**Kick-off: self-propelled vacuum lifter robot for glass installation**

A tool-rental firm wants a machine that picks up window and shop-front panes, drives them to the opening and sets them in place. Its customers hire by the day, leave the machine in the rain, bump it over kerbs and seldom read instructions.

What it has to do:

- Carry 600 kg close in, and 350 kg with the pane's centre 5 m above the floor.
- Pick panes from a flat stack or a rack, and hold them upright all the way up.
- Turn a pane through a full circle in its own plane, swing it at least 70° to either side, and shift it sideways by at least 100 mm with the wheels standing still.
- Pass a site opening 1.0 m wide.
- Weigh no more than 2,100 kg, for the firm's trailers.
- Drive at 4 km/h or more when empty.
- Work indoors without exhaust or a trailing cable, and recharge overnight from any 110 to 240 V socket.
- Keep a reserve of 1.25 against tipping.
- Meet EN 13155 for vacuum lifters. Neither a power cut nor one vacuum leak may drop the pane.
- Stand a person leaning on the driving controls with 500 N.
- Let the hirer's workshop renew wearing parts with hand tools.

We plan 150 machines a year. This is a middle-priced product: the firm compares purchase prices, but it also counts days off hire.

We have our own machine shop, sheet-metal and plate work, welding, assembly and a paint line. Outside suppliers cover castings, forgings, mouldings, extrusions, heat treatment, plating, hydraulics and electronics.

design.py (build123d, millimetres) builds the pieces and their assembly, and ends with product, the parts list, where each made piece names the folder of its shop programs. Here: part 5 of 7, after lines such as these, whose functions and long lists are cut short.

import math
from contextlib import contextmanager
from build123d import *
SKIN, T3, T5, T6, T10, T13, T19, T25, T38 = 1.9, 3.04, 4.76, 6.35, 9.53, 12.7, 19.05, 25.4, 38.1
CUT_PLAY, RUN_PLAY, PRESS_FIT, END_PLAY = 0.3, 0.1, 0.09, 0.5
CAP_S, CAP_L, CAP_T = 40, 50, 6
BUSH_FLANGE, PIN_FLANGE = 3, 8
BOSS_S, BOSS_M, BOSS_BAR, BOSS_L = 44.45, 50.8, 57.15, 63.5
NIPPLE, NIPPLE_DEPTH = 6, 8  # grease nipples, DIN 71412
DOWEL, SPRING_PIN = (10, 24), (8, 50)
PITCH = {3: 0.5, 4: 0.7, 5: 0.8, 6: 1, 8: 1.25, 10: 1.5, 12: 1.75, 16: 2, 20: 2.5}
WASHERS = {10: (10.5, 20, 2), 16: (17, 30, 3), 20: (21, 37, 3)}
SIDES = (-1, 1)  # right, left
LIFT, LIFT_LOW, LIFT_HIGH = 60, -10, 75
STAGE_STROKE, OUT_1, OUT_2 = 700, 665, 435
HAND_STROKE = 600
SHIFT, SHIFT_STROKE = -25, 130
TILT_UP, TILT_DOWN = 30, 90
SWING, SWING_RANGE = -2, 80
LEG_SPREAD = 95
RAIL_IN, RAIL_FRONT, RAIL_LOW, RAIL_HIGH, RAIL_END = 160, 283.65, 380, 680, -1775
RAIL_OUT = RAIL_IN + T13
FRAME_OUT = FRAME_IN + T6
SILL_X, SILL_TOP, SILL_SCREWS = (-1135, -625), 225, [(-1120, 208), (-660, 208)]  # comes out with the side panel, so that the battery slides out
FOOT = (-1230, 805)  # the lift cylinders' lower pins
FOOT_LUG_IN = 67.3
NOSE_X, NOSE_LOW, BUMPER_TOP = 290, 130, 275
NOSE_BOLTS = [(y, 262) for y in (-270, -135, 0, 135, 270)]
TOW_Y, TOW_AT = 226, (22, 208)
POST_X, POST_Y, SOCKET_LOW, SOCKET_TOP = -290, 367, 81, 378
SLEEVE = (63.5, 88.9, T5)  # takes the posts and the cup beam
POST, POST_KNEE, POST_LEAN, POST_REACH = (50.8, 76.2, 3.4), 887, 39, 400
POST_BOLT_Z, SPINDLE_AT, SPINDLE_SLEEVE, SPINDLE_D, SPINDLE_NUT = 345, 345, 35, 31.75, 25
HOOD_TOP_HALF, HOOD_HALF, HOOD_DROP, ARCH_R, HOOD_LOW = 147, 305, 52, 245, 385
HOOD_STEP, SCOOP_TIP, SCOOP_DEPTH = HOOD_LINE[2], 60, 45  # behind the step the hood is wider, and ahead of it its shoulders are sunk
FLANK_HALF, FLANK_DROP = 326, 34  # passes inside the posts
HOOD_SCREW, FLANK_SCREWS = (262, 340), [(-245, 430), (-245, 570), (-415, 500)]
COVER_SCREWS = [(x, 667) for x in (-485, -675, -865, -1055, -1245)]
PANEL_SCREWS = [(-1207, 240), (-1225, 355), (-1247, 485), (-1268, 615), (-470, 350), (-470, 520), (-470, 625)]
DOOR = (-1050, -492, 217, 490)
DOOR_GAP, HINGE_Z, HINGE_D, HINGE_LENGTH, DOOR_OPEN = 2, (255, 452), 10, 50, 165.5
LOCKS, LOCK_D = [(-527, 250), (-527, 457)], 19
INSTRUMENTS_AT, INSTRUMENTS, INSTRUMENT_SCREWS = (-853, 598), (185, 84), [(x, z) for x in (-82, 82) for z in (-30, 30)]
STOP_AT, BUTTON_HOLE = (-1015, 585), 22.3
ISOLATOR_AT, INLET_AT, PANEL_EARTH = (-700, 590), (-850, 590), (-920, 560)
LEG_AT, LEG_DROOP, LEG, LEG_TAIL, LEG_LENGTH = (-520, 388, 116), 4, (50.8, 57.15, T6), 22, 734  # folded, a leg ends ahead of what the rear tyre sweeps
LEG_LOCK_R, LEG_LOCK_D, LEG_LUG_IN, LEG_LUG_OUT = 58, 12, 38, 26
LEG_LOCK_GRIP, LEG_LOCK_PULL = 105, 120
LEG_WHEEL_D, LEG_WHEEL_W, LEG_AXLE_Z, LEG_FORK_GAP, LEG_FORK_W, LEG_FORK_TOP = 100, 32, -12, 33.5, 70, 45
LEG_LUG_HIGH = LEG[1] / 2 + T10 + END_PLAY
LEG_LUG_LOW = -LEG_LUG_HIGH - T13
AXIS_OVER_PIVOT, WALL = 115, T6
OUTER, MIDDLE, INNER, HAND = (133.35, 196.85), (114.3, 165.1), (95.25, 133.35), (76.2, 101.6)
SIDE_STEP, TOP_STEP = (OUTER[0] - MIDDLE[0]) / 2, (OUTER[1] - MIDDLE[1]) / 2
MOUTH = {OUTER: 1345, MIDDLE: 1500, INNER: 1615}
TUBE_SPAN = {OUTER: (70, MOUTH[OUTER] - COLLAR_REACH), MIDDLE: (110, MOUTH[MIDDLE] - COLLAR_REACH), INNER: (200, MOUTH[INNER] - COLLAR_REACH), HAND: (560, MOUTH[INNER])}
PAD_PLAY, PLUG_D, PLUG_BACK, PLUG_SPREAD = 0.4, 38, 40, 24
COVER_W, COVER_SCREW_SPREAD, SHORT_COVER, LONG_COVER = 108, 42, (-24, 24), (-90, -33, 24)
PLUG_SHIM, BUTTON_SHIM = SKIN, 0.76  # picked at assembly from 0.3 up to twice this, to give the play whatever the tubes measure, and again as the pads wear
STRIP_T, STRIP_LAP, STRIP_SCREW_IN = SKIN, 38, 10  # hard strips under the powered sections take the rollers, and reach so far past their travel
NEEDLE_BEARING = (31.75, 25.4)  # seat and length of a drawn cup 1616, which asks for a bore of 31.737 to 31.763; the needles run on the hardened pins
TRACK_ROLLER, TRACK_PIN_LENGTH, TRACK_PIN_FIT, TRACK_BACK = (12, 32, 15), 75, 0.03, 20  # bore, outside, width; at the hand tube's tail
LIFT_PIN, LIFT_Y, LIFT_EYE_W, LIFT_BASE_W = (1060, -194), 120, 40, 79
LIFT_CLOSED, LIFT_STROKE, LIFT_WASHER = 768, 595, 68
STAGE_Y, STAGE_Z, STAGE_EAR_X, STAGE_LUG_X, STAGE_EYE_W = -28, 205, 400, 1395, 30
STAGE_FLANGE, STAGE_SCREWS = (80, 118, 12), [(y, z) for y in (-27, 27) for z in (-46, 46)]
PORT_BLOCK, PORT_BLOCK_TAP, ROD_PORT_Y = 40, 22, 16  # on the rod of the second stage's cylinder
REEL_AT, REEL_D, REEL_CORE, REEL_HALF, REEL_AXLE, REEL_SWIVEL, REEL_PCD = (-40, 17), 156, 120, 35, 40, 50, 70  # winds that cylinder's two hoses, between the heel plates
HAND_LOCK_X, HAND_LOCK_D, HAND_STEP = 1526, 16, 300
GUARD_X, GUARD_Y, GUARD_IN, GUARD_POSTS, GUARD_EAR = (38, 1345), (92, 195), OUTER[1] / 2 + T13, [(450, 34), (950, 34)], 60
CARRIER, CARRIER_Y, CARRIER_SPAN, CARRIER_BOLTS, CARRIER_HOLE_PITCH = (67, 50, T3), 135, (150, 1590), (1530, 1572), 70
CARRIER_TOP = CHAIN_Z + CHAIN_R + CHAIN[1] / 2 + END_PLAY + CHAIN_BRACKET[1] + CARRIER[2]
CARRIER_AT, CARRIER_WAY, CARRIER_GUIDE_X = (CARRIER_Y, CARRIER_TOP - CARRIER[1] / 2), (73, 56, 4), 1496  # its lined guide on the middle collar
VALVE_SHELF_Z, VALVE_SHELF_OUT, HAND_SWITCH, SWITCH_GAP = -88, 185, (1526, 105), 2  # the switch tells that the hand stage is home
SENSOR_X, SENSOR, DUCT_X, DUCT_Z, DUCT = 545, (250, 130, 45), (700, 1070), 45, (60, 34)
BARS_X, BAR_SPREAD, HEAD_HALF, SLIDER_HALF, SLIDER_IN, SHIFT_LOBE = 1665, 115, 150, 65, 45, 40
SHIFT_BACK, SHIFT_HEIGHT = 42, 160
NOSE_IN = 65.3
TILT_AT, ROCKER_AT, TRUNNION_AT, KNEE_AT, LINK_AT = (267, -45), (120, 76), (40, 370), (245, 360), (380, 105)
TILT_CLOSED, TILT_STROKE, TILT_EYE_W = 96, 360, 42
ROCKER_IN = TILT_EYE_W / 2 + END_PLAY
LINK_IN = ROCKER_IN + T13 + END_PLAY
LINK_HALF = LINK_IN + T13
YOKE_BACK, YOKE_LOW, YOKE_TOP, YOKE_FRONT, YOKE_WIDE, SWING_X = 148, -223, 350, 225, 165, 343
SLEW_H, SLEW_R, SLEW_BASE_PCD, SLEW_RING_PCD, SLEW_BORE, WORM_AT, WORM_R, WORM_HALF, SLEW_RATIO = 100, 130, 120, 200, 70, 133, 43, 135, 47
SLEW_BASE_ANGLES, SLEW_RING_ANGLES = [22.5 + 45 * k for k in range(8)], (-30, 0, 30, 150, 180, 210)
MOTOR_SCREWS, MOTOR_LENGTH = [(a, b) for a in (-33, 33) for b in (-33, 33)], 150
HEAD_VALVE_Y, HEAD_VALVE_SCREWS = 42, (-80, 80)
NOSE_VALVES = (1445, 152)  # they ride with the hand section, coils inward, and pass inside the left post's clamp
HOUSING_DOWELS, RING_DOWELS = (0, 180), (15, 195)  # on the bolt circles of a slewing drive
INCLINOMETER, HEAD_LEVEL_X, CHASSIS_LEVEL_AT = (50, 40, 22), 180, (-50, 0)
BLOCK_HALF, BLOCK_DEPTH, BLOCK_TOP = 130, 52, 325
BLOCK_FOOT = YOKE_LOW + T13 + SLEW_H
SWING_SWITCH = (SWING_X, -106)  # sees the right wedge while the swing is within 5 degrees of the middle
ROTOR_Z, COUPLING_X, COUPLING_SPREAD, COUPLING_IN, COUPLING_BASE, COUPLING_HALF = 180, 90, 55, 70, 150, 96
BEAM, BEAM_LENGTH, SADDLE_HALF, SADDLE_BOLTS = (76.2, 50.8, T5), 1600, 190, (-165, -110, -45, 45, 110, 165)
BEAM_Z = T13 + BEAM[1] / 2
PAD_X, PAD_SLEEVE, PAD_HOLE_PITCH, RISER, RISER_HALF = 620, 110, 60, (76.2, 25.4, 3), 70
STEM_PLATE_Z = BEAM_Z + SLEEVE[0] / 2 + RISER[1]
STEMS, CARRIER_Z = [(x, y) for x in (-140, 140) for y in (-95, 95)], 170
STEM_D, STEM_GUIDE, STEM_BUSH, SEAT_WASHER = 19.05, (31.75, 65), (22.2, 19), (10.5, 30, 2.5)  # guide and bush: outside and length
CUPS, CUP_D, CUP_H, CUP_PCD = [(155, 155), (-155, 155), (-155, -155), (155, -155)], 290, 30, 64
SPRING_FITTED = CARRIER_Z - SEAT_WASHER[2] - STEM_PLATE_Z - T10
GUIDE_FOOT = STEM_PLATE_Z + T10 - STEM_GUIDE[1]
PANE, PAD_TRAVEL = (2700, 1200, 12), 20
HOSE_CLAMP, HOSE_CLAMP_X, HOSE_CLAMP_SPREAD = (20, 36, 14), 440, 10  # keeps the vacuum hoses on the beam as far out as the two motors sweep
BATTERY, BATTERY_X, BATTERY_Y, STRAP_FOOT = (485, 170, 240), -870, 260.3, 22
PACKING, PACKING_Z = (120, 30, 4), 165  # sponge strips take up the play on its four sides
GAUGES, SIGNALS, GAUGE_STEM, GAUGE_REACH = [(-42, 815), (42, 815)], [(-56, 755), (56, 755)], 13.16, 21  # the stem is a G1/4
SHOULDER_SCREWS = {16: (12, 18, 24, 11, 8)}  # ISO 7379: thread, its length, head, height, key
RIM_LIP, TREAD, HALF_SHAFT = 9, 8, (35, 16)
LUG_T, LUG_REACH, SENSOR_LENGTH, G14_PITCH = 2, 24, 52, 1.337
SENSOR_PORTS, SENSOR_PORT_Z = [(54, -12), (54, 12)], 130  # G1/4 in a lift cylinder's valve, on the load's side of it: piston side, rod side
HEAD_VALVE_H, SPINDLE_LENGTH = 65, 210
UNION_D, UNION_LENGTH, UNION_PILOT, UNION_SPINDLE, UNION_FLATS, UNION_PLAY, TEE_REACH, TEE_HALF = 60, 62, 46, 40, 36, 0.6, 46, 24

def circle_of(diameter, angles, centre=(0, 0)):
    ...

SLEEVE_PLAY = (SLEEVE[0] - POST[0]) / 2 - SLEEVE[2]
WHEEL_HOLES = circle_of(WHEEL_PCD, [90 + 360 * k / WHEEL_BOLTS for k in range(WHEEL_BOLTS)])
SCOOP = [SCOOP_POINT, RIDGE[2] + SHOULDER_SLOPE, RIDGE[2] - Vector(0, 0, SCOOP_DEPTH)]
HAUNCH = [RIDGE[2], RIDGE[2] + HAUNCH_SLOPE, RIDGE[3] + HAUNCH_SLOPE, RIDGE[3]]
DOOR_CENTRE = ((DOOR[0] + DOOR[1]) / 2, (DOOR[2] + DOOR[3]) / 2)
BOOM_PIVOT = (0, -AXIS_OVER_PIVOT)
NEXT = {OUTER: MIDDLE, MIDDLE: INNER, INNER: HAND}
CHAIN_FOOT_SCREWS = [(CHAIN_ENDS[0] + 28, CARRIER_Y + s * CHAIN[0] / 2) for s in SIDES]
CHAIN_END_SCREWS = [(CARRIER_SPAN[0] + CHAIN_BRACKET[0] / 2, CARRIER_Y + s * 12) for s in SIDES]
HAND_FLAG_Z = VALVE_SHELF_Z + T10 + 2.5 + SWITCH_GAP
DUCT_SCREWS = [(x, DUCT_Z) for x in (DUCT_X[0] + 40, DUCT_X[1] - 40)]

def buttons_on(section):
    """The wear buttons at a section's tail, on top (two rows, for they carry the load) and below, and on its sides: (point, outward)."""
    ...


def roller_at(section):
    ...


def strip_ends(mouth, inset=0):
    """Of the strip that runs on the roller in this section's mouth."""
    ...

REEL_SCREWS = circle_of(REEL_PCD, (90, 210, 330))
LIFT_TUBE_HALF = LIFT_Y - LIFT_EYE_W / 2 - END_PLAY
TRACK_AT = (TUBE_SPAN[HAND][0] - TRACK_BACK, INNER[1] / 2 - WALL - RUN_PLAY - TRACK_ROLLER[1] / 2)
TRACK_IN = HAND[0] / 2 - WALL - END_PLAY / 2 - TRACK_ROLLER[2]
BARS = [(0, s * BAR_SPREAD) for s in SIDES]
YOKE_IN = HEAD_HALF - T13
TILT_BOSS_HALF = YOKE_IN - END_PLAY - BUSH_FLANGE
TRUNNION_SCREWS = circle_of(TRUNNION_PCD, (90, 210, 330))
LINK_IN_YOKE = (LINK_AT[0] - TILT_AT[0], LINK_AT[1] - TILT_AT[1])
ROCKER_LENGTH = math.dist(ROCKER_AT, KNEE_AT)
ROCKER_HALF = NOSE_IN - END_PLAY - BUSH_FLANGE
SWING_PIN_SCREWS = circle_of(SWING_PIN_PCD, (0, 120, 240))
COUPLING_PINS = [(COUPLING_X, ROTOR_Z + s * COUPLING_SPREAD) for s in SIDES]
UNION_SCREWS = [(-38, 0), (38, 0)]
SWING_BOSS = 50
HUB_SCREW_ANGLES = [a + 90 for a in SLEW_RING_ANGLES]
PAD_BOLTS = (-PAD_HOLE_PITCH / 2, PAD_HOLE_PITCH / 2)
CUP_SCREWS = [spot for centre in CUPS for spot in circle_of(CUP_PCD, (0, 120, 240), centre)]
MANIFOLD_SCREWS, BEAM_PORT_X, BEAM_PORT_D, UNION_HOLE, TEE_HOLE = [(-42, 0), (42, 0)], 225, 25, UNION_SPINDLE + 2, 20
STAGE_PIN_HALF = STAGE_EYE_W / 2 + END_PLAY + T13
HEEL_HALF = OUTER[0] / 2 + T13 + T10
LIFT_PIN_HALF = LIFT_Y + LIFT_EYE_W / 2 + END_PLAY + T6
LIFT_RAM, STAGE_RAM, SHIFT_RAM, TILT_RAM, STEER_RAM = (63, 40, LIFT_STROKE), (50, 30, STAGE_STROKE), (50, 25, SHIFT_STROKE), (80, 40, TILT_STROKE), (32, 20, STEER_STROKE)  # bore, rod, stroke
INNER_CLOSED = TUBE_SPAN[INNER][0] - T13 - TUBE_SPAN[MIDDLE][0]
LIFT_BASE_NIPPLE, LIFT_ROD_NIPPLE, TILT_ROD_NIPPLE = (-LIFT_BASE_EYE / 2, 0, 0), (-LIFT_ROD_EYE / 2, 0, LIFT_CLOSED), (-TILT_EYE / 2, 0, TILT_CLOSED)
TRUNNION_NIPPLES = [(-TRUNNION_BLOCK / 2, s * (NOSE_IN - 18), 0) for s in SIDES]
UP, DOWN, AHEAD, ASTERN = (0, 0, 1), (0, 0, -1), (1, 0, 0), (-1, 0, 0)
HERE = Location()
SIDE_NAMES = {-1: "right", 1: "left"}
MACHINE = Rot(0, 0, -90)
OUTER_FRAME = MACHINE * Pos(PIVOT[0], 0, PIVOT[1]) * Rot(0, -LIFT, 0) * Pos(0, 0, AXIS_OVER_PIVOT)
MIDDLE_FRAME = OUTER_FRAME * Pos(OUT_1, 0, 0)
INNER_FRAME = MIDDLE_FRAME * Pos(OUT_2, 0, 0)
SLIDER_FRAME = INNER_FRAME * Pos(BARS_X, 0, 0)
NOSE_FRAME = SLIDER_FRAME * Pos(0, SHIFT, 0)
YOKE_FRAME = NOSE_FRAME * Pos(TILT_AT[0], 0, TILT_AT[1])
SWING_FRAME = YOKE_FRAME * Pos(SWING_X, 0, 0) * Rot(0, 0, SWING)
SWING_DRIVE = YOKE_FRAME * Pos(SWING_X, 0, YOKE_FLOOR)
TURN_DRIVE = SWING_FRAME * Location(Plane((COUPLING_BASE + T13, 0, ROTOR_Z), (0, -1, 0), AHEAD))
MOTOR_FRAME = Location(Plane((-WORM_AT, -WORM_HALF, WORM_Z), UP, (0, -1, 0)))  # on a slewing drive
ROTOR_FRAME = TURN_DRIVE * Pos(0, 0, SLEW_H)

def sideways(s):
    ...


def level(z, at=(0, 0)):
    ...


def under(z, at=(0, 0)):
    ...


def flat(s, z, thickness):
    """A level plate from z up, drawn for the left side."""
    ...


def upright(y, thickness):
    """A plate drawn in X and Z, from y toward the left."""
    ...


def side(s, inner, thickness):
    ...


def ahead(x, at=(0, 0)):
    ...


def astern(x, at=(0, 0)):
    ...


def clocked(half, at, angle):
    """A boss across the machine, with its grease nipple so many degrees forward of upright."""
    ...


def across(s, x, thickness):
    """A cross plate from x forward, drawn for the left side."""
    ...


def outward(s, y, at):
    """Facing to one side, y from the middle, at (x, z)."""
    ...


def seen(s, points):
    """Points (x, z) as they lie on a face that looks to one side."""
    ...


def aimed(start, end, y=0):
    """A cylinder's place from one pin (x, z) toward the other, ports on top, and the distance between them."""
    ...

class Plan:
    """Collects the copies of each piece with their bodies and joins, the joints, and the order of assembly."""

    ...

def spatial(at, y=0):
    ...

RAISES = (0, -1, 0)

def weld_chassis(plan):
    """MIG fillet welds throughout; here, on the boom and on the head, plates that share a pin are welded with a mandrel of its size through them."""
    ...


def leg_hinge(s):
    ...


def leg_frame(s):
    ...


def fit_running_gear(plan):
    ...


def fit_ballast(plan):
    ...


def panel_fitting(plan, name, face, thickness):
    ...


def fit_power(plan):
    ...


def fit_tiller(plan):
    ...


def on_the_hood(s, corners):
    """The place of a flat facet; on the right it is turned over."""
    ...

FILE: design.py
def fit_covers(plan):
    with plan.group("hood", UP, 500):  # TIG, ground flush
        top = plan.fit("Hood top")
        for s in SIDES:
            fin = plan.weld("Hood fin", side(s, HOOD_TOP_HALF - SKIN, SKIN), DOWN, top)
            haunch = plan.weld("Hood haunch", on_the_hood(s, HAUNCH), sideways(s), top)
            flank = plan.weld("Hood flank", side(s, FLANK_HALF, SKIN), sideways(s), haunch)
            step = plan.weld("Hood step", across(s, HOOD_STEP[0] - SKIN, SKIN), AHEAD, haunch, flank)
            shoulder = plan.weld(f"Hood shoulder {SIDE_NAMES[s]}", HERE, sideways(s), top)
            plan.weld("Hood side", side(s, HOOD_HALF, SKIN), sideways(s), shoulder, step)
            plan.weld("Hood scoop", on_the_hood(s, SCOOP), (1, 0, 3), fin, step, shoulder)
    with plan.group("nose plate", AHEAD):
        nose = plan.fit("Nose plate", ahead(NOSE_X))
        for s in SIDES:
            plan.weld("Tow lug", Pos(NOSE_X + T6, 0, TOW_AT[1]) * upright(s * TOW_Y - T13 / 2, T13), AHEAD, nose)
    plan.screws("Button screw M10x25", ahead(NOSE_X + T6), NOSE_BOLTS)
    plan.screws("Lock nut M10", astern(RAIL_FRONT), NOSE_BOLTS, travel=25)
    skin = FRAME_OUT + SKIN
    for s in SIDES:
        name = SIDE_NAMES[s]
        face = lambda y, at=(0, 0): outward(s, y, at)
        plan.on("chassis")
        plan.screws("Button screw M6x8", face(HOOD_HALF + SKIN), seen(s, [HOOD_SCREW]), travel=150)
        plan.screws("Button screw M6x8", face(FLANK_HALF + SKIN), seen(s, FLANK_SCREWS), travel=150)
        hinges = [level(z, (DOOR[0] - DOOR_GAP / 2, s * (skin + HINGE_D / 2))) * Rot(90 * (s + 1), 0, 0) for z in HINGE_Z]
        with plan.group(f"{name} sill", sideways(s)):
            sill = plan.fit("Sill", side(s, FRAME_OUT - T5, T5))
            plan.fit("Battery packing", outward(-s, T5 - FRAME_OUT, (BATTERY_X, PACKING_Z)), glue=[sill])
        with plan.group(f"{name} panel", [(-14, 0, 0), (0, s * 300, 0)]):
            panel = plan.fit(f"{name.title()} panel", side(s, FRAME_OUT, SKIN))
            door = plan.fit(f"{name.title()} door", face(FRAME_OUT, DOOR_CENTRE), body=f"{name} door")
            for hinge in hinges:
                halves = [plan.lay("Hinge pin half", hinge), plan.lay("Hinge socket half", hinge, f"{name} door")]
                plan.put(halves, sideways(s))
                plan.joins += [[half, sheet, "weld"] for half, sheet in zip(halves, (panel, door))]
            for k, at in enumerate(LOCKS, 1):
                lock = face(skin, at) * Rot(0, 0, 90 * (s + 1))
                plan.put([plan.lay("Lock barrel", lock, f"{name} door"), plan.lay("Lock plug", lock, f"{name} lock {k}")], sideways(s))
                plan.fit("Lock ring", lock * under(-SKIN), body=f"{name} door")
                plan.fit("Lock cam", lock, sideways(-s), body=f"{name} lock {k}")
                plan.joint(f"{name} lock {k}", "hinge", f"{name} door", (0, 0, 0), (0, 0, s * (2 * k - 3)), lock, range=[0, 90])
            plan.fit("Stop guard", face(skin, STOP_AT))
            panel_fitting(plan, "Stop button", face(skin + 2, STOP_AT), SKIN + 2)
            if s > 0:
                plan.fit("Isolator", face(FRAME_OUT, ISOLATOR_AT), sideways(-s))
                plan.fit("Panel nut", face(skin, ISOLATOR_AT))
                panel_fitting(plan, "Mains inlet", face(skin, INLET_AT), SKIN)
                plan.screws("Button screw M5x12", face(skin, PANEL_EARTH))
                plan.fit("Earth lug", face(FRAME_OUT, PANEL_EARTH) * under(0))
                plan.screws("Lock nut M5", face(FRAME_OUT - LUG_T, PANEL_EARTH) * under(0))
            else:
                plan.fit("Instrument panel", face(skin, INSTRUMENTS_AT))
                plan.screws("Button screw M5x12", face(skin + 3, INSTRUMENTS_AT), INSTRUMENT_SCREWS)
                plan.screws("Lock nut M5", face(FRAME_OUT, INSTRUMENTS_AT) * under(0), INSTRUMENT_SCREWS)
        plan.screws("Button screw M6x8", face(skin), seen(s, PANEL_SCREWS + SILL_SCREWS))
        plan.joint(f"{name} door", "hinge", "chassis", (0, 0, 0), DOWN, hinges[0], range=[0, DOOR_OPEN], after={f"{name} lock {k}": 90 for k in (1, 2)}, holds_by="hand")

        eye = (NOSE_X + T6 + TOW_AT[0], TOW_AT[1])
        plan.on(f"{name} shackle")
        plan.fit("Shackle", outward(s, TOW_Y, eye), AHEAD)
        plan.fit("Shackle pin", outward(s, TOW_Y + T13 / 2 + 13, eye))
        plan.joint(f"{name} shackle", "hinge", "chassis", spatial(eye, s * TOW_Y), (0, 1, 0), slack=True)
    plan.on("chassis")
    plan.fit("Top cover", HERE, UP, 600)
    for s in SIDES:
        plan.screws("Button screw M6x8", outward(s, skin, (0, 0)), seen(s, COVER_SCREWS))


def fit_stabilisers(plan):
    for s in SIDES:
        name, hinge = SIDE_NAMES[s], MACHINE * leg_hinge(s)
        plan.on(f"{name} leg", MACHINE * leg_frame(s))
        wheel = ahead(LEG_LENGTH + T13 + LEG_FORK_GAP / 2, (0, LEG_AXLE_Z))
        with plan.group(f"{name} leg", [(0, s * 9, 0), (300, 0, 0)]):
            leg = plan.fit("Leg")
            plan.weld("Leg quadrant", flat(s, LEG[1] / 2, T10), UP, leg)
            plan.weld("Leg doubler", under(-LEG[1] / 2), DOWN, leg)
            plate = plan.weld("Fork plate", ahead(LEG_LENGTH), AHEAD, leg)
            plan.weld("Fork hood", Pos(LEG_LENGTH, 0, 0), UP, plate)
            plan.fit("Leg wheel", wheel, DOWN, body=f"{name} leg wheel")
            plan.screws("Axle screw", ahead(LEG_LENGTH + T13, (0, LEG_AXLE_Z)), travel=80)
        plan.joint(f"{name} leg wheel", "hinge", f"{name} leg", (0, 0, 0), UP, wheel)
        plan.on("chassis", hinge)
        top = LEG_LUG_HIGH + T13
        plan.capped("Leg pin", under(top), top - LEG_LUG_LOW, "Small cap")
        lock = plan.fit("Leg lock", level(top, (-LEG_LOCK_R, 0)), travel=140, body=f"{name} leg lock")
        plan.joint(f"{name} leg lock", "slide", "chassis", (-LEG_LOCK_R, 0, top), UP, range=[0, LEG_LOCK_PULL], comes_out=True)
        plan.joint(f"{name} leg", "hinge", "chassis", (0, 0, 0), (0, 0, s), range=[0, LEG_SPREAD], after={f"{name} leg lock": LEG_LOCK_PULL}, holds_by=[lock, f"Leg quadrant-{(s + 3) // 2}"])

        plan.on("chassis", MACHINE)
        at, lean = (POST_X + SLEEVE_PLAY, s * POST_Y), math.radians(POST_LEAN)
        rise = Vector(math.sin(lean), 0, math.cos(lean))
        knee = Vector(*at, POST_KNEE)
        tip = Location(Plane(knee + rise * POST_REACH, (rise.Z, 0, -rise.X), -rise))
        spindle = knee + rise * SPINDLE_AT
        face = lambda y: outward(s, POST_Y + y, (spindle.X, spindle.Z))
        with plan.group(f"{name} post", UP, 400):
            post = plan.fit("Post", level(SOCKET_LOW, at))
            plan.weld("Crush tube", ahead(at[0] - POST[0] / 2, (at[1], POST_BOLT_Z)), AHEAD, post, travel=80)
            crank = plan.weld("Post crank", tip, UP, post)
            plan.weld("Spindle sleeve", face(POST[1] / 2), sideways(s), crank)
            plan.weld("Spindle nut", face(-POST[1] / 2) * under(0), sideways(-s), crank)
            plan.fit("Post plug", tip, tuple(rise), press=[crank])
            plan.fit("Clamp foot", face(POST[1] / 2 + SPINDLE_SLEEVE), travel=SPINDLE_LENGTH + 20, body=f"{name} clamp")
            plan.fit("Clamp lever", face(POST[1] / 2 + SPINDLE_SLEEVE - SPINDLE_LENGTH + 24) * under(0) * Rot(0, 0, 90), body=f"{name} clamp")
        reach = SPINDLE_LENGTH - 24 - SPINDLE_SLEEVE - POST[1] - SPINDLE_NUT
        plan.joint(f"{name} clamp", "screw", "chassis", (0, 0, 0), UP, face(0), pitch=PITCH[16], range=[0, 360 * reach / PITCH[16]])
        plan.screws("Cap screw M10x70", astern(at[0] - POST[0] / 2, (at[1], POST_BOLT_Z)), travel=100)
        plan.screws("Lock nut M10", ahead(POST_X + SLEEVE[0] / 2, (at[1], POST_BOLT_Z)), travel=25)


def weld_collar(plan, section, name, tube):
    sides = [plan.weld(f"{name} collar side", side(s, section[0] / 2, T13), sideways(s), tube) for s in SIDES]
    plan.weld(f"{name} mouth strip", ahead(TUBE_SPAN[section][1] - T10), DOWN, tube, *sides)
    plan.weld(f"{name} mouth strip", ahead(MOUTH[section] - T10), DOWN, *sides)
    return sides, plan.weld(f"{name} collar top", level(section[1] / 2), UP, tube, *sides)


def fit_buttons(plan, section):
    for name, spots in zip(("Top button", "Side button"), buttons_on(section)):
        for point, out in spots:
            seat = Location(Plane(point, z_dir=out))
            plan.fit("Button shim", seat, travel=30)
            plan.fit(name, seat * level(BUTTON_SHIM), travel=30)


def fit_strip(plan, name, mouth):
    z = -NEXT[mouth][1] / 2 - STRIP_T
    plan.fit(f"{name} strip", level(z), DOWN, 100)
    plan.screws("Button screw M6x8", under(z), [(x, 0) for x in strip_ends(mouth, STRIP_SCREW_IN)])


def close_mouth(plan, section, body, frame):
    """The roller, wear plugs and covers that guide the next section."""
    x, (w, h) = MOUTH[section] - PLUG_BACK, section
    name, at, half = body.title(), roller_at(section), w / 2 - END_PLAY
    plan.on(f"{body} roller", frame)
    with plan.group(f"{body} roller", DOWN, 150):
        drum = plan.fit(f"{name} roller", outward(1, -half, at))
        for s in SIDES:
            plan.fit("Needle bearing", outward(s, half - 1 - NEEDLE_BEARING[1], at), travel=60, press=[drum])
    plan.on(body)
    plan.pinned(f"{name} roller pin", at, w / 2 + T13, "Small cap", cap_way=DOWN)
    plan.joint(f"{body} roller", "hinge", body, spatial(at), (0, 1, 0))
    along, pair = SHORT_COVER if section == INNER else LONG_COVER, [(0, s * PLUG_SPREAD) for s in SIDES]
    faces = [(Location(Plane((x, s * (w / 2 + T13), 0), AHEAD, sideways(s))), "Side plug", along) for s in SIDES] + [(level(h / 2 + T13, (x, 0)), "Top plug", SHORT_COVER)]
    for face, plug, screws in faces:
        depth = T13 + (SIDE_STEP if plug == "Side plug" else TOP_STEP) - PAD_PLAY
        plan.screws(plug, face * level(-depth), pair)
        plan.screws("Plug shim", face * level(-PLUG_SHIM), pair)
        plan.fit("Short cover" if screws == SHORT_COVER else "Long cover", face, UP if section == INNER else None)
        plan.screws("Hex screw M8x25", face * level(T13), [(a, s * COVER_SCREW_SPREAD) for a in screws for s in SIDES])


def fit_tail_rollers(plan, cheeks):
    for s in SIDES:
        name, spot = f"{SIDE_NAMES[s]} tail roller", outward(s, TRACK_IN, TRACK_AT)
        plan.put([plan.lay("Track roller hub", spot), plan.lay("Track roller ring", spot, name)], UP, 60)
        plan.joint(name, "hinge", "hand", (0, 0, 0), UP, spot)
    plan.fit("Roller spacer", outward(1, -TRACK_IN, TRACK_AT), UP, 60)
    plan.fit("Track pin", outward(1, -TRACK_PIN_LENGTH / 2, TRACK_AT), travel=100, press=cheeks)


def fit_head_valves(plan, face):
    plan.fit("Head valves", face, sideways(1))
    plan.screws("Cap screw M8x75", face * level(HEAD_VALVE_H), [(x, 0) for x in HEAD_VALVE_SCREWS], travel=80)


def build_boom(plan):
    plan.on("outer", OUTER_FRAME)
    tube = plan.fit("Outer tube")
    for s in SIDES:
        heel = plan.weld("Left heel plate" if s > 0 else "Heel plate", side(s, OUTER[0] / 2, T13), sideways(s), tube)
        ring = plan.weld("Heel ring", outward(s, OUTER[0] / 2 + T13, BOOM_PIVOT), sideways(s), heel)
        plan.weld("Stage ear", Pos(0, STAGE_Y, 0) * side(s, STAGE_PIN_HALF - T13, T13), UP, tube)
    plan.keeper("Large keeper", BOOM_PIVOT, HEEL_HALF, ring)
    sides, _ = weld_collar(plan, OUTER, "Outer", tube)
    plan.weld("Belly plate", HERE, DOWN, *sides)
    plan.weld("Lift tube", outward(1, -LIFT_TUBE_HALF, LIFT_PIN), sideways(-1), *sides)
    plan.weld("Guard end", ahead(MOUTH[OUTER] - T5), sideways(1), sides[1])
    for at in GUARD_POSTS:
        plan.weld("Guard post", level(OUTER[1] / 2, at), UP, tube)
        plan.weld("Guard post", under(-OUTER[1] / 2, at), DOWN, tube, travel=40)

    plan.on("middle", MIDDLE_FRAME)
    with plan.group("middle section", AHEAD, 900):
        tube = plan.fit("Middle tube")
        plan.weld("Middle tail", astern(TUBE_SPAN[MIDDLE][0]), ASTERN, tube)
        sides, top = weld_collar(plan, MIDDLE, "Middle", tube)
        plan.weld("Middle belly", level(-MIDDLE[1] / 2 - T13), DOWN, tube, *sides)
        guide = plan.weld("Carrier guide", ahead(CARRIER_GUIDE_X), sideways(1), sides[1], top)
        for s in SIDES:
            plan.weld("Stage lug", Pos(0, STAGE_Y, 0) * side(s, STAGE_PIN_HALF - T13, T13), UP, top)
        plan.fit("Guide liner", ahead(CARRIER_GUIDE_X, CARRIER_AT), travel=40, snap=[guide])

        plan.on("inner", INNER_FRAME)
        tail = TUBE_SPAN[INNER][0] - T13
        with plan.group("inner section", AHEAD, 1400):
            tube = plan.fit("Inner tube")
            plan.weld("Inner tail", ahead(tail), ASTERN, tube)
            sides, top = weld_collar(plan, INNER, "Inner", tube)
            plan.weld("Hand flag", level(HAND_FLAG_Z), sideways(1), sides[1])
            plan.put([plan.lay("Inner barrel", astern(tail)), plan.lay("Inner rod", astern(tail - OUT_2), "middle")], ASTERN, 900)
            plan.screws("Cap screw M10x25", astern(tail - STAGE_FLANGE[2]), STAGE_SCREWS)
            fit_buttons(plan, INNER)
            fit_strip(plan, "Inner", MIDDLE)
        plan.on("middle", MIDDLE_FRAME)
        port_face = astern(TUBE_SPAN[MIDDLE][0])
        plan.screws("Float sleeve", port_face, STAGE_SCREWS)
        plan.screws("Seat washer", port_face * level(T13 + END_PLAY), STAGE_SCREWS)
        plan.screws("Hex screw M10x30", port_face * level(T13 + END_PLAY + SEAT_WASHER[2]), STAGE_SCREWS)
        fit_strip(plan, "Middle", OUTER)
        close_mouth(plan, MIDDLE, "middle", MIDDLE_FRAME)
        fit_buttons(plan, MIDDLE)
    close_mouth(plan, OUTER, "outer", OUTER_FRAME)

    plan.on("hand", INNER_FRAME)
    with plan.group("hand section", AHEAD, 1200):
        tube = plan.fit("Hand tube")
        plan.weld("Hand stop", level(HAND[1] / 2, (MOUTH[INNER] - PLUG_BACK - PLUG_D / 2 - HAND_STROKE, 0)), UP, tube)
        cheeks = [plan.weld("Hand cheek", side(s, HAND[0] / 2 - WALL, WALL), ASTERN, tube) for s in SIDES]
        base = plan.weld("Slider base", ahead(MOUTH[INNER]), AHEAD, tube)
        plan.weld("Valve bracket", level(VALVE_SHELF_Z), sideways(1), base)
        plan.weld("Hose bracket", level(CARRIER_TOP), sideways(1), base)
        plan.on("hand", SLIDER_FRAME)
        sides = [plan.weld(f"Slider {SIDE_NAMES[s]}", side(s, SLIDER_IN, T13), AHEAD, base) for s in SIDES]
        half = SLIDER_HALF - BUSH_FLANGE
        spots = [clocked(half, at, angle) for at, angle in zip(BARS, (180, 0))]
        for at, spot, seat in zip(BARS, spots, [plan.weld("Slider boss", spot, sideways(-1), *sides) for spot in spots]):
            plan.bushed("Large bush", seat, at, half)
            plan.grease(spot, BOSS_BAR, 2 * half)
        plan.on("hand", INNER_FRAME)
        fit_tail_rollers(plan, cheeks)
        fit_buttons(plan, HAND)
    close_mouth(plan, INNER, "inner", INNER_FRAME)
    lock_at = outward(-1, INNER[0] / 2 + T13, (HAND_LOCK_X, 0))
    lock = plan.fit("Hand lock", lock_at, travel=160, body="hand lock")
    plan.on("hand")
    fit_head_valves(plan, level(VALVE_SHELF_Z + T10, NOSE_VALVES) * Rot(0, 0, 180))
    plan.fit("Hose carrier", HERE, ASTERN, 1500)
    plan.put([plan.lay("Hex screw M8x12", under(CARRIER_TOP - CARRIER[2], (x, CARRIER_Y))) for x in CARRIER_BOLTS], [(0, 0, -65), (0, 120, 0)])
    plan.put([plan.lay("Energy chain", Pos(-OUT_1 - OUT_2, 0, 0), "outer"), plan.lay("Chain end")], ASTERN, 1400)
    plan.screws("Button screw M6x10", level(CARRIER_TOP), CHAIN_END_SCREWS)
    plan.fit("Proximity switch", under(HAND_FLAG_Z - SWITCH_GAP, HAND_SWITCH), travel=50)
    plan.fit("Thin nut", under(VALVE_SHELF_Z, HAND_SWITCH), travel=40)
    plan.joint("hand lock", "slide", "inner", (0, 0, 0), UP, lock_at, range=[0, 145], comes_out=True)
    plan.joint("hand stage", "slide", "inner", (MOUTH[INNER], 0, 0), AHEAD, moves="hand", range=[0, HAND_STROKE], after={"hand lock": 145}, holds_by=[lock, tube])

    plan.on("outer", OUTER_FRAME)
    ear, lug = (STAGE_EAR_X, STAGE_Z), (STAGE_LUG_X + OUT_1, STAGE_Z)
    ram, _ = aimed(lug, ear, STAGE_Y)
    plan.put([plan.lay("Stage barrel", ram, "middle"), plan.lay("Stage rod", ram * level(OUT_1))], UP)
    plan.pinned("Stage pin", ear, STAGE_PIN_HALF, "Small cap", STAGE_Y)
    plan.fit("Hose guard", HERE, sideways(1))
    plan.screws("Button screw M8x12", level(GUARD_IN + SKIN), GUARD_POSTS)
    for name, spots in (("Button screw M8x12", GUARD_POSTS), ("Button screw M5x12", CHAIN_FOOT_SCREWS)):
        plan.screws(name, under(-GUARD_IN - SKIN), [(x, -y) for x, y in spots])
    reel = outward(1, 0, REEL_AT)
    plan.put([plan.lay("Reel stand", reel), plan.lay("Reel drum", reel, "reel")], ASTERN)
    plan.screws("Hex screw M8x25", reel * level(OUTER[0] / 2 + T13), REEL_SCREWS)
    plan.joint("reel", "hinge", "outer", (0, 0, 0), UP, reel)
    wall = outward(-1, OUTER[0] / 2, (0, 0))
    plan.unit("Boom sensor", SENSOR, wall * Pos(SENSOR_X, 25))
    plan.fit("Hose duct", wall * Pos(0, DUCT_Z))
    plan.screws("Button screw M6x8", wall * level(SKIN), DUCT_SCREWS)
    plan.on("middle")
    plan.pinned("Stage pin", lug, STAGE_PIN_HALF, "Small cap", STAGE_Y)
    plan.joint("stage 1", "slide", "outer", (MOUTH[OUTER], 0, 0), AHEAD, moves="middle", range=[-OUT_1, STAGE_STROKE - OUT_1])
    plan.joint("stage 2", "slide", "middle", (MOUTH[MIDDLE] + OUT_1, 0, 0), AHEAD, moves="inner", range=[-OUT_2, STAGE_STROKE - OUT_2])


def fit_boom(plan):
    plan.on("outer", OUTER_FRAME)
    with plan.group("boom", AHEAD, 600):
        build_boom(plan)
    plan.on("outer", OUTER_FRAME)
    plan.pinned("Pivot pin", BOOM_PIVOT, HEEL_HALF, "Large cap", keyed=True)
    plan.joint("lift", "hinge", "chassis", spatial(BOOM_PIVOT), RAISES, moves="outer", range=[LIFT_LOW - LIFT, LIFT_HIGH - LIFT])
    plan.on("chassis", MACHINE)
    top = (MACHINE.inverse() * OUTER_FRAME * Pos(spatial(LIFT_PIN))).position
    top = (top.X, top.Z)
    for s in SIDES:
        barrel, piston = f"{SIDE_NAMES[s]} lift barrel", f"{SIDE_NAMES[s]} lift rod"
        ram, length = aimed(FOOT, top, s * LIFT_Y)
        with plan.group(f"{SIDE_NAMES[s]} lift cylinder", AHEAD, 600):
            plan.put([plan.lay("Lift barrel", ram, barrel), plan.lay("Lift rod", ram * level(length - LIFT_CLOSED), piston)], AHEAD, 600)
            for name, at in zip(("Pressure sensor", "Pressure sensor" if s > 0 else "Port plug"), SENSOR_PORTS):
                plan.fit(name, ram * under(SENSOR_PORT_Z, at), body=barrel)
            plan.grease_ram(ram, barrel, LIFT_BASE_NIPPLE)
            plan.grease_ram(ram * level(length - LIFT_CLOSED), piston, LIFT_ROD_NIPPLE)
        plan.joint(barrel, "hinge", "chassis", spatial(FOOT, s * LIFT_Y), RAISES)
        plan.joint(piston, "slide", barrel, (0, 0, LIFT_CLOSED), UP, ram, range=[LIFT_CLOSED - length, LIFT_CLOSED + LIFT_STROKE - length])
        plan.loop([piston, "outer"], spatial(top, s * LIFT_Y), RAISES)
        plan.capped("Foot pin", outward(-s, -RAIL_OUT, FOOT), RAIL_OUT - FOOT_LUG_IN + T6, "Large cap")
    plan.on("outer", OUTER_FRAME)
    lift_pin = plan.fit("Lift pin", outward(1, -LIFT_PIN_HALF, LIFT_PIN), sideways(-1), 2 * LIFT_PIN_HALF + 20)
    plan.fit("Spring pin", under(LIFT_PIN[1] - SPRING_PIN[1] / 2, (LIFT_PIN[0], 0)), travel=70, press=["Lift tube-1", lift_pin])
    for s in SIDES:
        end = outward(s, LIFT_PIN_HALF, LIFT_PIN)
        plan.fit("Lift washer", end * level(-T6), travel=25)
        plan.fit("Large cap", end, travel=25)
        plan.screws("Hex screw M10x20", end * level(CAP_T), travel=40)


def tilt_ram():
    ram, length = aimed(TRUNNION_AT, KNEE_AT)
    return ram * Rot(0, 0, 180), length

def fit_tilt(plan):
    plan.on("hand", SLIDER_FRAME)
    ram = outward(-1, SLIDER_IN, (0, 0))
    plan.put([plan.lay("Shift barrel", ram), plan.lay("Shift rod", ram * level(SHIFT_STROKE / 2 - SHIFT), "nose")], sideways(1), 400)
    plan.fit("Ram nut", ram * level(T13))
    plan.on("nose", NOSE_FRAME)
    with plan.group("nose", AHEAD):
        back = plan.fit("Shift back", ahead(SHIFT_BACK))
        for s in SIDES:
            plan.weld(f"Shift end {SIDE_NAMES[s]}", side(s, HEAD_HALF - T19, T19), sideways(s), back)
        cheeks = [plan.weld("Nose cheek", side(s, NOSE_IN, T13), AHEAD, back) for s in SIDES]
        plan.keeper("Small keeper", ROCKER_AT, NOSE_IN + T13, cheeks[1])
        spot = clocked(TILT_BOSS_HALF, TILT_AT, 180)
        plan.bushed("Medium bush", plan.weld("Tilt boss", spot, sideways(-1), *cheeks), TILT_AT, TILT_BOSS_HALF)
        plan.grease(spot, BOSS_M, 2 * TILT_BOSS_HALF)
    for at in BARS:
        plan.pinned("Guide bar", at, HEAD_HALF, "Large cap")
    plan.screws("Washer M16", outward(-1, HEAD_HALF, (0, 0)))
    plan.screws("Lock nut M16", outward(-1, HEAD_HALF + WASHERS[16][2], (0, 0)))
    plan.joint("shift", "slide", "hand", (0, 0, 0), (0, 1, 0), moves="nose", range=[-SHIFT_STROKE / 2 - SHIFT, SHIFT_STROKE / 2 - SHIFT])

    plan.on("rocker")
    with plan.group("rocker", (1, 0, 1)):
        spot = clocked(ROCKER_HALF, ROCKER_AT, 90)
        hub = plan.fit("Rocker boss", spot)
        along = Pos(*ROCKER_AT) * Rot(0, 0, math.degrees(math.acos((KNEE_AT[0] - ROCKER_AT[0]) / ROCKER_LENGTH)))
        plates = [plan.weld("Rocker plate", side(s, ROCKER_IN, T13) * along, sideways(s), hub) for s in SIDES]
        for s, plate in zip(SIDES, plates):
            plan.fit("Knee bush", outward(s, ROCKER_IN, KNEE_AT), press=[plate])
        plan.bushed("Small bush", hub, ROCKER_AT, ROCKER_HALF)
        plan.grease(spot, BOSS_S, 2 * ROCKER_HALF)
    plan.joint("rocker", "hinge", "nose", spatial(ROCKER_AT), RAISES)
    ram, length = tilt_ram()
    plan.put([plan.lay("Tilt barrel", ram, "tilt barrel"), plan.lay("Tilt rod", ram * level(length - TILT_CLOSED), "tilt rod")], UP)
    plan.grease_ram(ram, "tilt barrel", *TRUNNION_NIPPLES)
    plan.grease_ram(ram * level(length - TILT_CLOSED), "tilt rod", TILT_ROD_NIPPLE)
    plan.joint("tilt barrel", "hinge", "nose", spatial(TRUNNION_AT), RAISES)
    plan.joint("tilt rod", "slide", "tilt barrel", (0, 0, 0), UP, ram, range=[TILT_CLOSED - length, TILT_CLOSED + TILT_STROKE - length])
    plan.loop(["tilt rod", "link"], spatial(KNEE_AT), RAISES)
    plan.on("nose")
    plan.pinned("Rocker pin", ROCKER_AT, NOSE_IN + T13, "Small cap", keyed=True)
    for s in SIDES:
        face = outward(s, NOSE_IN + T13, TRUNNION_AT)
        plan.fit("Trunnion pin", face)
        plan.screws("Cap screw M6x16", face * level(PIN_FLANGE), TRUNNION_SCREWS)
    plan.on("link")
    with plan.group("link", AHEAD):
        spot = clocked(TILT_BOSS_HALF, LINK_AT, -90)
        hub = plan.fit("Link boss", spot)
        plates = [plan.weld("Link plate", side(s, LINK_IN, T13), sideways(s), hub) for s in SIDES]
        plan.keeper("Knee keeper", KNEE_AT, LINK_HALF, plates[1])
        plan.bushed("Medium bush", hub, LINK_AT, TILT_BOSS_HALF)
        plan.grease(spot, BOSS_M, 2 * TILT_BOSS_HALF)
    plan.pinned("Knee pin", KNEE_AT, LINK_HALF, "Large cap", keyed=True)
    plan.joint("link", "hinge", "rocker", spatial(KNEE_AT), RAISES)
    plan.loop(["link", "yoke"], spatial(LINK_AT), RAISES)
    plan.joint("tilt", "hinge", "nose", spatial(TILT_AT), RAISES, moves="yoke", range=[-TILT_DOWN, TILT_UP])


def fit_slewing_drive(plan, name, fixed, turning, frame, angle, way, ports=0):
    plan.on(fixed, frame)
    plan.put([plan.lay("Slewing housing"), plan.lay("Slewing ring", Rot(0, 0, angle), turning), plan.lay("Slewing worm", MOTOR_FRAME, f"{name} worm")], way)
    plan.put([plan.lay("Orbital motor", MOTOR_FRAME * Rot(0, 0, ports)), plan.lay("Motor shaft", MOTOR_FRAME, f"{name} worm")], sideways(-1))
    plan.screws("Cap screw M8x25", MOTOR_FRAME * level(12), MOTOR_SCREWS, travel=200)
    plan.joint(f"{name} worm", "hinge", fixed, (0, 0, 0), UP, MOTOR_FRAME)


def fit_head(plan):
    plan.on("yoke", YOKE_FRAME)
    with plan.group("yoke", AHEAD):
        floor = plan.fit("Yoke floor", level(YOKE_LOW))
        wall = plan.weld("Yoke wall", ahead(YOKE_BACK), UP, floor)
        sides = [plan.weld("Yoke side", side(s, YOKE_IN, T13), sideways(s), floor, wall) for s in SIDES]
        roof = plan.weld("Yoke roof", level(YOKE_TOP), UP, wall, *sides)
        plan.weld("Swing stop", level(YOKE_TOP - T10, (SWING_X, 0)) * Rot(0, 0, 180), AHEAD, roof)
        for at in ((0, 0), LINK_IN_YOKE):
            plan.keeper("Medium keeper", at, HEAD_HALF, sides[1])
        for s in SIDES:
            plan.weld("Yoke gusset", side(s, HEAD_HALF, T10), sideways(s), floor)
        fit_slewing_drive(plan, "swing", "yoke", "swing", SWING_DRIVE, SWING, AHEAD)
        plan.dowels(under(0), SLEW_BASE_PCD, HOUSING_DOWELS, "Slewing housing-1")
        plan.fit("Bolt ring", under(-T13))
        plan.screws("Cap screw M12x35", under(-T13 - T5), circle_of(SLEW_BASE_PCD, SLEW_BASE_ANGLES))
        fit_head_valves(plan, under(-T13, (0, HEAD_VALVE_Y)))
        plan.on("swing", SWING_FRAME)
        with plan.group("swing block", AHEAD):
            foot = plan.fit("Block foot", level(BLOCK_FOOT))
            faces = [plan.weld("Block face", ahead(x), UP, foot) for x in (-BLOCK_DEPTH, BLOCK_DEPTH - T6)]
            for s in SIDES:
                plan.weld("Block rib", level(ROTOR_Z + s * 95 - T6 / 2), UP, *faces)
            sides = [plan.weld("Block side", side(s, BLOCK_HALF - T6, T6), sideways(s), foot, *faces) for s in SIDES]
            lid = plan.weld("Block lid", level(BLOCK_TOP), UP, *faces, *sides)
            top = YOKE_TOP - END_PLAY - BUSH_FLANGE
            seat = plan.weld("Swing boss", level(top - SWING_BOSS), UP, lid)
            for s in SIDES:
                plan.weld("Coupling lug", side(s, COUPLING_IN, T13), AHEAD, faces[1])
                plan.weld("Swing stop", level(BLOCK_TOP + T13) * Rot(0, 0, 90 * s), UP, lid)
            plan.fit("Medium bush", level(top), press=[seat])
        plan.dowels(level(BLOCK_FOOT), SLEW_RING_PCD, RING_DOWELS, "Slewing ring-1")
        plan.screws("Hex screw M12x30", level(BLOCK_FOOT + T13), circle_of(SLEW_RING_PCD, SLEW_RING_ANGLES))
        plan.joint("swing", "hinge", "yoke", (0, 0, BLOCK_FOOT), UP, range=[-SWING_RANGE - SWING, SWING_RANGE - SWING])
        plan.on("yoke", YOKE_FRAME)
        head = level(YOKE_TOP + T13, (SWING_X, 0))
        plan.fit("Swing pin", head)
        plan.screws("Hex screw M8x20", head * level(PIN_FLANGE), SWING_PIN_SCREWS)
        plan.screws("Grease nipple", head * level(PIN_FLANGE), travel=15)
        plan.unit("Inclinometer", INCLINOMETER, level(YOKE_TOP + T13, (HEAD_LEVEL_X, 0)) * Rot(0, 0, 90))
        plan.fit("Proximity switch", level(BLOCK_TOP + T13 + T10 + SWITCH_GAP, SWING_SWITCH), travel=50)
        plan.fit("Thin nut", level(YOKE_TOP + T13, SWING_SWITCH), travel=40)
    for at in ((0, 0), LINK_IN_YOKE):
        plan.pinned("Head bar", at, HEAD_HALF, "Large cap", keyed=True)

    plan.on("swing", SWING_FRAME)
    with plan.group("cup frame", AHEAD):
        base = plan.fit("Coupling base", ahead(COUPLING_BASE, (0, ROTOR_Z)))
        for s in SIDES:
            plan.weld("Coupling cheek", side(s, COUPLING_HALF - T13, T13), ASTERN, base)
        fit_slewing_drive(plan, "rotation", "swing", "rotor", TURN_DRIVE, 0, UP, ports=180)
        plan.dowels(under(0), SLEW_BASE_PCD, HOUSING_DOWELS, "Slewing housing-2")
        plan.screws("Cap screw M12x30", under(-T13), circle_of(SLEW_BASE_PCD, SLEW_BASE_ANGLES), travel=120)
        plan.put([plan.lay("Union body", under(-T13)), plan.lay("Union spindle", under(-T13), "rotor")], DOWN)
        plan.screws("Cap screw M6x16", under(-T13 - 6), UNION_SCREWS, travel=120)
        plan.joint("rotation", "hinge", "swing", (0, 0, SLEW_H), UP, moves="rotor")
        fit_cup_frame(plan)
    plan.on("swing", SWING_FRAME)
    for at in COUPLING_PINS:
        plan.pinned("Coupling pin", at, COUPLING_HALF, "Small cap")
    plan.on("pads", ROTOR_FRAME)
    plan.fit("Pane", level(CARRIER_Z + T10 + CUP_H))


def pad_frame(s):
    return ROTOR_FRAME * Pos(s * PAD_X, 0, 0) * Rot(0, 0, 90 * (1 - s))


def fit_cup_frame(plan):
    plan.on("rotor", ROTOR_FRAME)
    plan.fit("Hub flange")
    plan.dowels(HERE, SLEW_RING_PCD, RING_DOWELS, "Slewing ring-2")
    plan.screws("Hex screw M12x30", level(T13), circle_of(SLEW_RING_PCD, HUB_SCREW_ANGLES))
    with plan.group("cup beam", UP):
        beam = plan.fit("Cup beam", level(BEAM_Z))
        for x in SADDLE_BOLTS:
            plan.weld("Crush tube", level(T13, (x, 0)), UP, beam, travel=80)
    plan.fit("Saddle", level(T13))
    saddle, row = level(T13 + BEAM[1] + T6), [(x, 0) for x in SADDLE_BOLTS]
    plan.screws("Washer M10", saddle, row)
    plan.screws("Hex screw M10x70", saddle * level(WASHERS[10][2]), row, travel=100)
    for s in SIDES:
        plan.fit("Branch tee", outward(s, UNION_FLATS / 2, (0, BEAM_Z)), travel=80)
        wall = outward(s, BEAM[0] / 2, (s * HOSE_CLAMP_X, BEAM_Z))
        plan.fit("Hose clamp", wall, travel=60)
        plan.screws("Cap screw M6x20", wall * level(HOSE_CLAMP[2]))
    for s in SIDES:
        plan.on("rotor", pad_frame(s))
        with plan.group(f"pad {(s + 3) // 2}", AHEAD, 400):
            pad = plan.fit("Pad sleeve", level(BEAM_Z, (0, -s * SLEEVE_PLAY)) * Rot(0, 0, 90 * (1 + s)))
            riser = plan.weld("Riser", level(STEM_PLATE_Z - RISER[1] / 2), UP, pad)
            plate = plan.weld("Stem plate", level(STEM_PLATE_Z), UP, riser)
            guides = [plan.weld("Stem guide", level(GUIDE_FOOT, at), UP, plate, travel=100) for at in STEMS]
            for guide, at in zip(guides, STEMS):
                for end in (under(GUIDE_FOOT, at), level(STEM_PLATE_Z + T10, at)):
                    plan.fit("Stem bush", end * level(-END_PLAY - STEM_BUSH[1]), travel=40, press=[guide])
            for spring, at in zip(plan.screws("Stem spring", level(STEM_PLATE_Z + T10), STEMS), STEMS):
                plan.springs.append({"copy": spring, "from": ["rotor", plan.point((*at, STEM_PLATE_Z + T10))], "to": ["pads", plan.point((*at, STEM_PLATE_Z + T10 + SPRING_FITTED))]})
            plan.on("pads")
            plan.screws("Stem", level(GUIDE_FOOT), STEMS, travel=150)
            caps = [plan.fit("Small cap", under(GUIDE_FOOT, at), travel=25) for at in STEMS]
            plan.pad_stop = [caps[0], guides[0]]
            plan.screws("Hex screw M10x20", under(GUIDE_FOOT - CAP_T), STEMS)
            plan.screws("Seat washer", level(CARRIER_Z - SEAT_WASHER[2]), STEMS)
            with plan.group(f"carrier {(s + 3) // 2}", UP):
                plan.fit("Cup carrier", level(CARRIER_Z))
                plan.fit("Manifold", under(CARRIER_Z))
                plan.screws("Cap screw M6x20", under(CARRIER_Z - 12), MANIFOLD_SCREWS)
            plan.screws("Washer M10", level(CARRIER_Z + T10), STEMS)
            plan.screws("Hex screw M10x30", level(CARRIER_Z + T10 + WASHERS[10][2]), STEMS)  # tightened with the stems in their guides, which lines them up
            for at in CUPS:
                plan.put([plan.lay(name, level(CARRIER_Z + T10, at)) for name in ("Cup plate", "Cup seal")], UP)
            for edge in SIDES:  # in through the gap between stem plate and carrier
                plan.put([plan.lay("Hex screw M8x20", under(CARRIER_Z, at)) for at in CUP_SCREWS if edge * at[1] > 0], [(0, 0, -45), (0, edge * 300, 0)])
        plan.on("rotor")
        bolts = [(x, BEAM_Z) for x in PAD_BOLTS]
        plan.screws("Cap screw M10x25", outward(-s, BEAM[2] - BEAM[0] / 2, (0, 0)), bolts, travel=130)
        plan.screws("Lock nut M10", outward(s, SLEEVE[1] / 2 - SLEEVE_PLAY, (0, 0)), bolts)
    plan.on("pads", ROTOR_FRAME)
    plan.joint("pads", "slide", "rotor", (0, 0, CARRIER_Z), DOWN, range=[0, PAD_TRAVEL])


def planned():
    plan = Plan()
    for stage in (weld_chassis, fit_running_gear, fit_power, fit_tiller, fit_ballast, fit_covers, fit_stabilisers, fit_boom, fit_tilt, fit_head):
        stage(plan)
    return plan


# ================================================================ materials, finishes and what is bought
S355, S235, DC01, SHAFT, BRONZE, ACETAL = "structural steel S355", "mild steel S235", "steel DC01", "hardened shaft steel", "phosphor bronze", "acetal (POM)"
PURPLE, PALE, BLACK, GREY = "#8f3a8c paint", "#cfcdc4 paint", "#222226 paint", "#b9bdbd paint"
MADE = {
    (S355, PURPLE): ["Floor", "Rail", "Weight boss", "Bulkhead", "Rear wall", "Deck", "Mast wall", "Mast cheek", "Mast boss", "Foot lug", "Tail plate", "Upper deck", "Handle plate", "Axle plate", "Kingpin boss",
                     "Anchor post", "Anchor tab", "Front member", "Side frame", "Socket web", "Hood cheek", "Post socket", "Socket foot", "Leg web", "Leg rib", "Sill", "Mast gusset", "Leg lug", "Leg stop", "Leg keeper", "Vacuum shelf",
                     "Leg gusset", "Switch bracket", "Lashing loop", "Tiller lug", "Nose plate", "Tow lug", "Leg", "Leg quadrant", "Leg doubler", "Fork plate", "Fork hood",
                     "Outer tube", "Heel plate", "Left heel plate", "Heel ring", "Stage ear", "Outer collar side", "Outer collar top", "Outer mouth strip", "Belly plate", "Lift tube", "Lift washer", "Small keeper", "Medium keeper", "Large keeper",
                     "Middle collar side", "Middle collar top", "Middle belly", "Middle mouth strip", "Stage lug", "Inner collar side", "Inner collar top", "Inner mouth strip", "Short cover", "Long cover",
                     "Slider base", "Slider right", "Slider left", "Slider boss", "Shift back", "Shift end right", "Shift end left", "Nose cheek", "Tilt boss",
                     "Yoke floor", "Yoke wall", "Yoke side", "Yoke roof", "Yoke gusset", "Block foot", "Block face", "Block side", "Block rib", "Block lid", "Swing boss", "Coupling lug",
                     "Swing stop", "Hub flange", "Cup beam"],
    (S355, PALE): ["Middle tube", "Middle tail", "Inner tube", "Inner tail", "Hand tube", "Hand stop", "Hand cheek"],
    (S355, BLACK): ["Knuckle", "Stub axle", "Steering arm", "Track rod", "Post", "Post crank", "Crush tube", "Guard end", "Guard post", "Hose bracket", "Hose carrier", "Carrier guide", "Hand flag", "Rocker boss", "Rocker plate", "Link boss", "Link plate",
                    "Knee keeper", "Valve bracket", "Tiller hub", "Tiller quadrant", "Tiller arm", "Tiller head", "Bolt ring", "Coupling base", "Coupling cheek", "Pad sleeve", "Riser", "Stem plate", "Stem guide"],
    (S355, "zinc steel"): ["Small cap", "Large cap", "Battery strap", "Roller spacer", "Float sleeve"],
    (S235, PURPLE): ["Saddle"],
    (S235, GREY): ["Side weight", "Rear slab"],
    (DC01, PURPLE): ["Top cover", "Hood top", "Hood shoulder right", "Hood shoulder left", "Hood side", "Hood haunch", "Hood scoop", "Hood fin", "Hood step", "Hood flank",
                     "Right panel", "Left panel", "Right door", "Left door"],
    (DC01, BLACK): ["Hose guard", "Box lid"],
    (DC01, "zinc steel"): ["Axle shim"],
    ("steel C45", "zinc steel"): ["Hub"],
    ("stainless spring steel 301", "stainless steel"): ["Middle strip", "Inner strip"],
    ("steel C45", "blackened steel"): ["Inner roller"],
    ("alloy steel 42CrMo4", "zinc steel"): ["Swing pin", "Trunnion pin"],
    (SHAFT, "chrome"): ["Outer roller", "Middle roller", "Pivot pin", "Foot pin", "Lift pin", "Outer roller pin", "Middle roller pin", "Inner roller pin", "Stage pin", "Head bar", "Guide bar", "Stem", "Rocker pin", "Knee pin", "Coupling pin", "Leg pin", "Tiller pin"],
    (BRONZE, "bronze"): ["Small bush", "Medium bush", "Large bush", "Knee bush"],
    (ACETAL, "white plastic"): ["Side plug", "Top plug", "Side button", "Top button"],
    ("stainless steel 304", "stainless steel"): ["Hose duct", "Spindle sleeve", "Spindle nut", "Plug shim", "Button shim"],
    ("aluminium 6061-T6", "aluminium"): ["Control tray", "Box end", "Power tray"],
    ("aluminium 6061-T6", BLACK): ["Cup carrier"],
    ("spring steel", "zinc steel"): ["Stem spring"],
    ("FR4", "green plastic"): ["Logic board"],
}
STANDARDS = {"Hex screw": "ISO4017", "Cap screw": "ISO4762", "Button screw": "ISO7380", "Lock nut": "ISO7040", "Nut": "ISO4032", "Washer": "ISO7089"}


def thread(male, d, start, way, length, pitch=None):
    return {"male": male, "d": d, "pitch": pitch or PITCH[d], "from": list(start), "to": [a + b * length for a, b in zip(start, way)]}


def tapped(d, points, z, way, length):
    return [thread(False, d, (x, y, z), way, length) for x, y in points]


def port(start, way):
    return thread(False, GAUGE_STEM, start, way, 14, G14_PITCH)


def nipple_holes(*points):
    return [thread(False, NIPPLE, point, AHEAD, NIPPLE_DEPTH) for point in points]


def unit(name, *parts):
    """The pieces of one bought unit: (piece, material, finish, grams, threads)."""
    return {piece: {"bought": name, "material": material, "finish": finish, "grams": grams, **({"threads": threads[0]} if threads else {})} for piece, material, finish, grams, *threads in parts}


def cylinder(piece, ram, mounting, barrel_grams, rod_grams, barrel_threads=(), rod_threads=()):
    return unit(f"hydraulic cylinder {ram[0]}/{ram[1]} x {ram[2]}, {mounting}, 210 bar", (f"{piece} barrel", "steel", BLACK, barrel_grams, list(barrel_threads)), (f"{piece} rod", "steel", "chrome", rod_grams, list(rod_threads)))


def shoulder_screw(d, length, grams):
    size, reach = SHOULDER_SCREWS[d][:2]
    return unit(f"shoulder screw {d} x {length}, M{size}, ISO 7379, 12.9", (f"Shoulder screw {d}x{length}", "steel", "blackened steel", grams, [thread(True, size, (0, 0, -length), DOWN, reach)]))


PANEL_THREAD = [thread(True, 22, (0, 0, 0), DOWN, 20, 1.5)]
BOUGHT = {
    **unit("transaxle gear motor 24 V 3.5 kW, 40:1, differential, speed sensor, spring-applied brake", ("Transaxle", "cast iron", BLACK, 58000),
           ("Half shaft", "steel", "zinc steel", 3600, tapped(12, WHEEL_HOLES, 0, DOWN, HALF_SHAFT[1]))),
    **unit("foam-filled wheel 440 x 160, 5 bolts on 112, 1400 kg", ("Front rim", "steel", GREY, 7500), ("Front tyre", "rubber", "black rubber", 15000)),
    **unit("solid rubber wheel 390 x 120, ribbed, 5 bolts on 112, 1200 kg", ("Rear rim", "steel", GREY, 4800), ("Rear tyre", "rubber", "black rubber", 10500)),
    **unit("taper roller bearing 30206, 30 x 62 x 17.25", ("Bearing cup", "bearing steel 100Cr6", "ground steel", 76), ("Bearing cone", "bearing steel 100Cr6", "ground steel", 154)),
    **unit("rotary shaft seal 40 x 62 x 7, type A, nbr", ("Hub seal", "rubber NBR", "black rubber", 27)),
    **unit("drawn cup needle bearing 25.4 x 31.75 x 25.4, sealed and greased for life, 45 kN static", ("Needle bearing", "bearing steel 100Cr6", "ground steel", 42)),
    **unit("yoke track roller NATV12-PP, needle bearing 12 x 32 x 15, sealed, 18 kN static", ("Track roller hub", "bearing steel 100Cr6", "ground steel", 22), ("Track roller ring", "bearing steel 100Cr6", "ground steel", 48)),
    **unit("hardened dowel pin 12 m6 x 75, steel, ISO 8734", ("Track pin", "bearing steel 100Cr6", "ground steel", 66)),
    **unit("slotted spring pin ISO 8752 8 x 50, heavy duty, 42.76 kN", ("Spring pin", "spring steel", "blackened steel", 11)),
    **unit("wrapped composite bush 19.05 x 22.2 x 19, PTFE lined", ("Stem bush", "steel", "bronze", 14)),
    **unit("large washer ISO7093 M10, 30 x 2.5, zinc steel", ("Seat washer", "steel", "zinc steel", 12)),
    **unit("rubber grease cap with bead, for a 62 bore", ("Hub cap", "rubber NBR", "black rubber", 30)),
    **unit("nylon wheel 100 x 32, bore 12, plain bearing, 500 kg", ("Leg wheel", "PA6", "white plastic", 200)),
    **cylinder("Lift", LIFT_RAM, "eye ends with bronze bushes, counterbalance valve with gauge ports", 9800, 8200,
               [port((*at, SENSOR_PORT_Z), UP) for at in SENSOR_PORTS] + nipple_holes(LIFT_BASE_NIPPLE), nipple_holes(LIFT_ROD_NIPPLE)),
    **cylinder("Stage", STAGE_RAM, "eye ends, counterbalance valve flanged on the base", 8400, 5800),
    **cylinder("Inner", STAGE_RAM, "front flange, fed through the rod from a port block with counterbalance valve", 6400, 6600, rod_threads=tapped(10, STAGE_SCREWS, INNER_CLOSED, DOWN, PORT_BLOCK_TAP)),
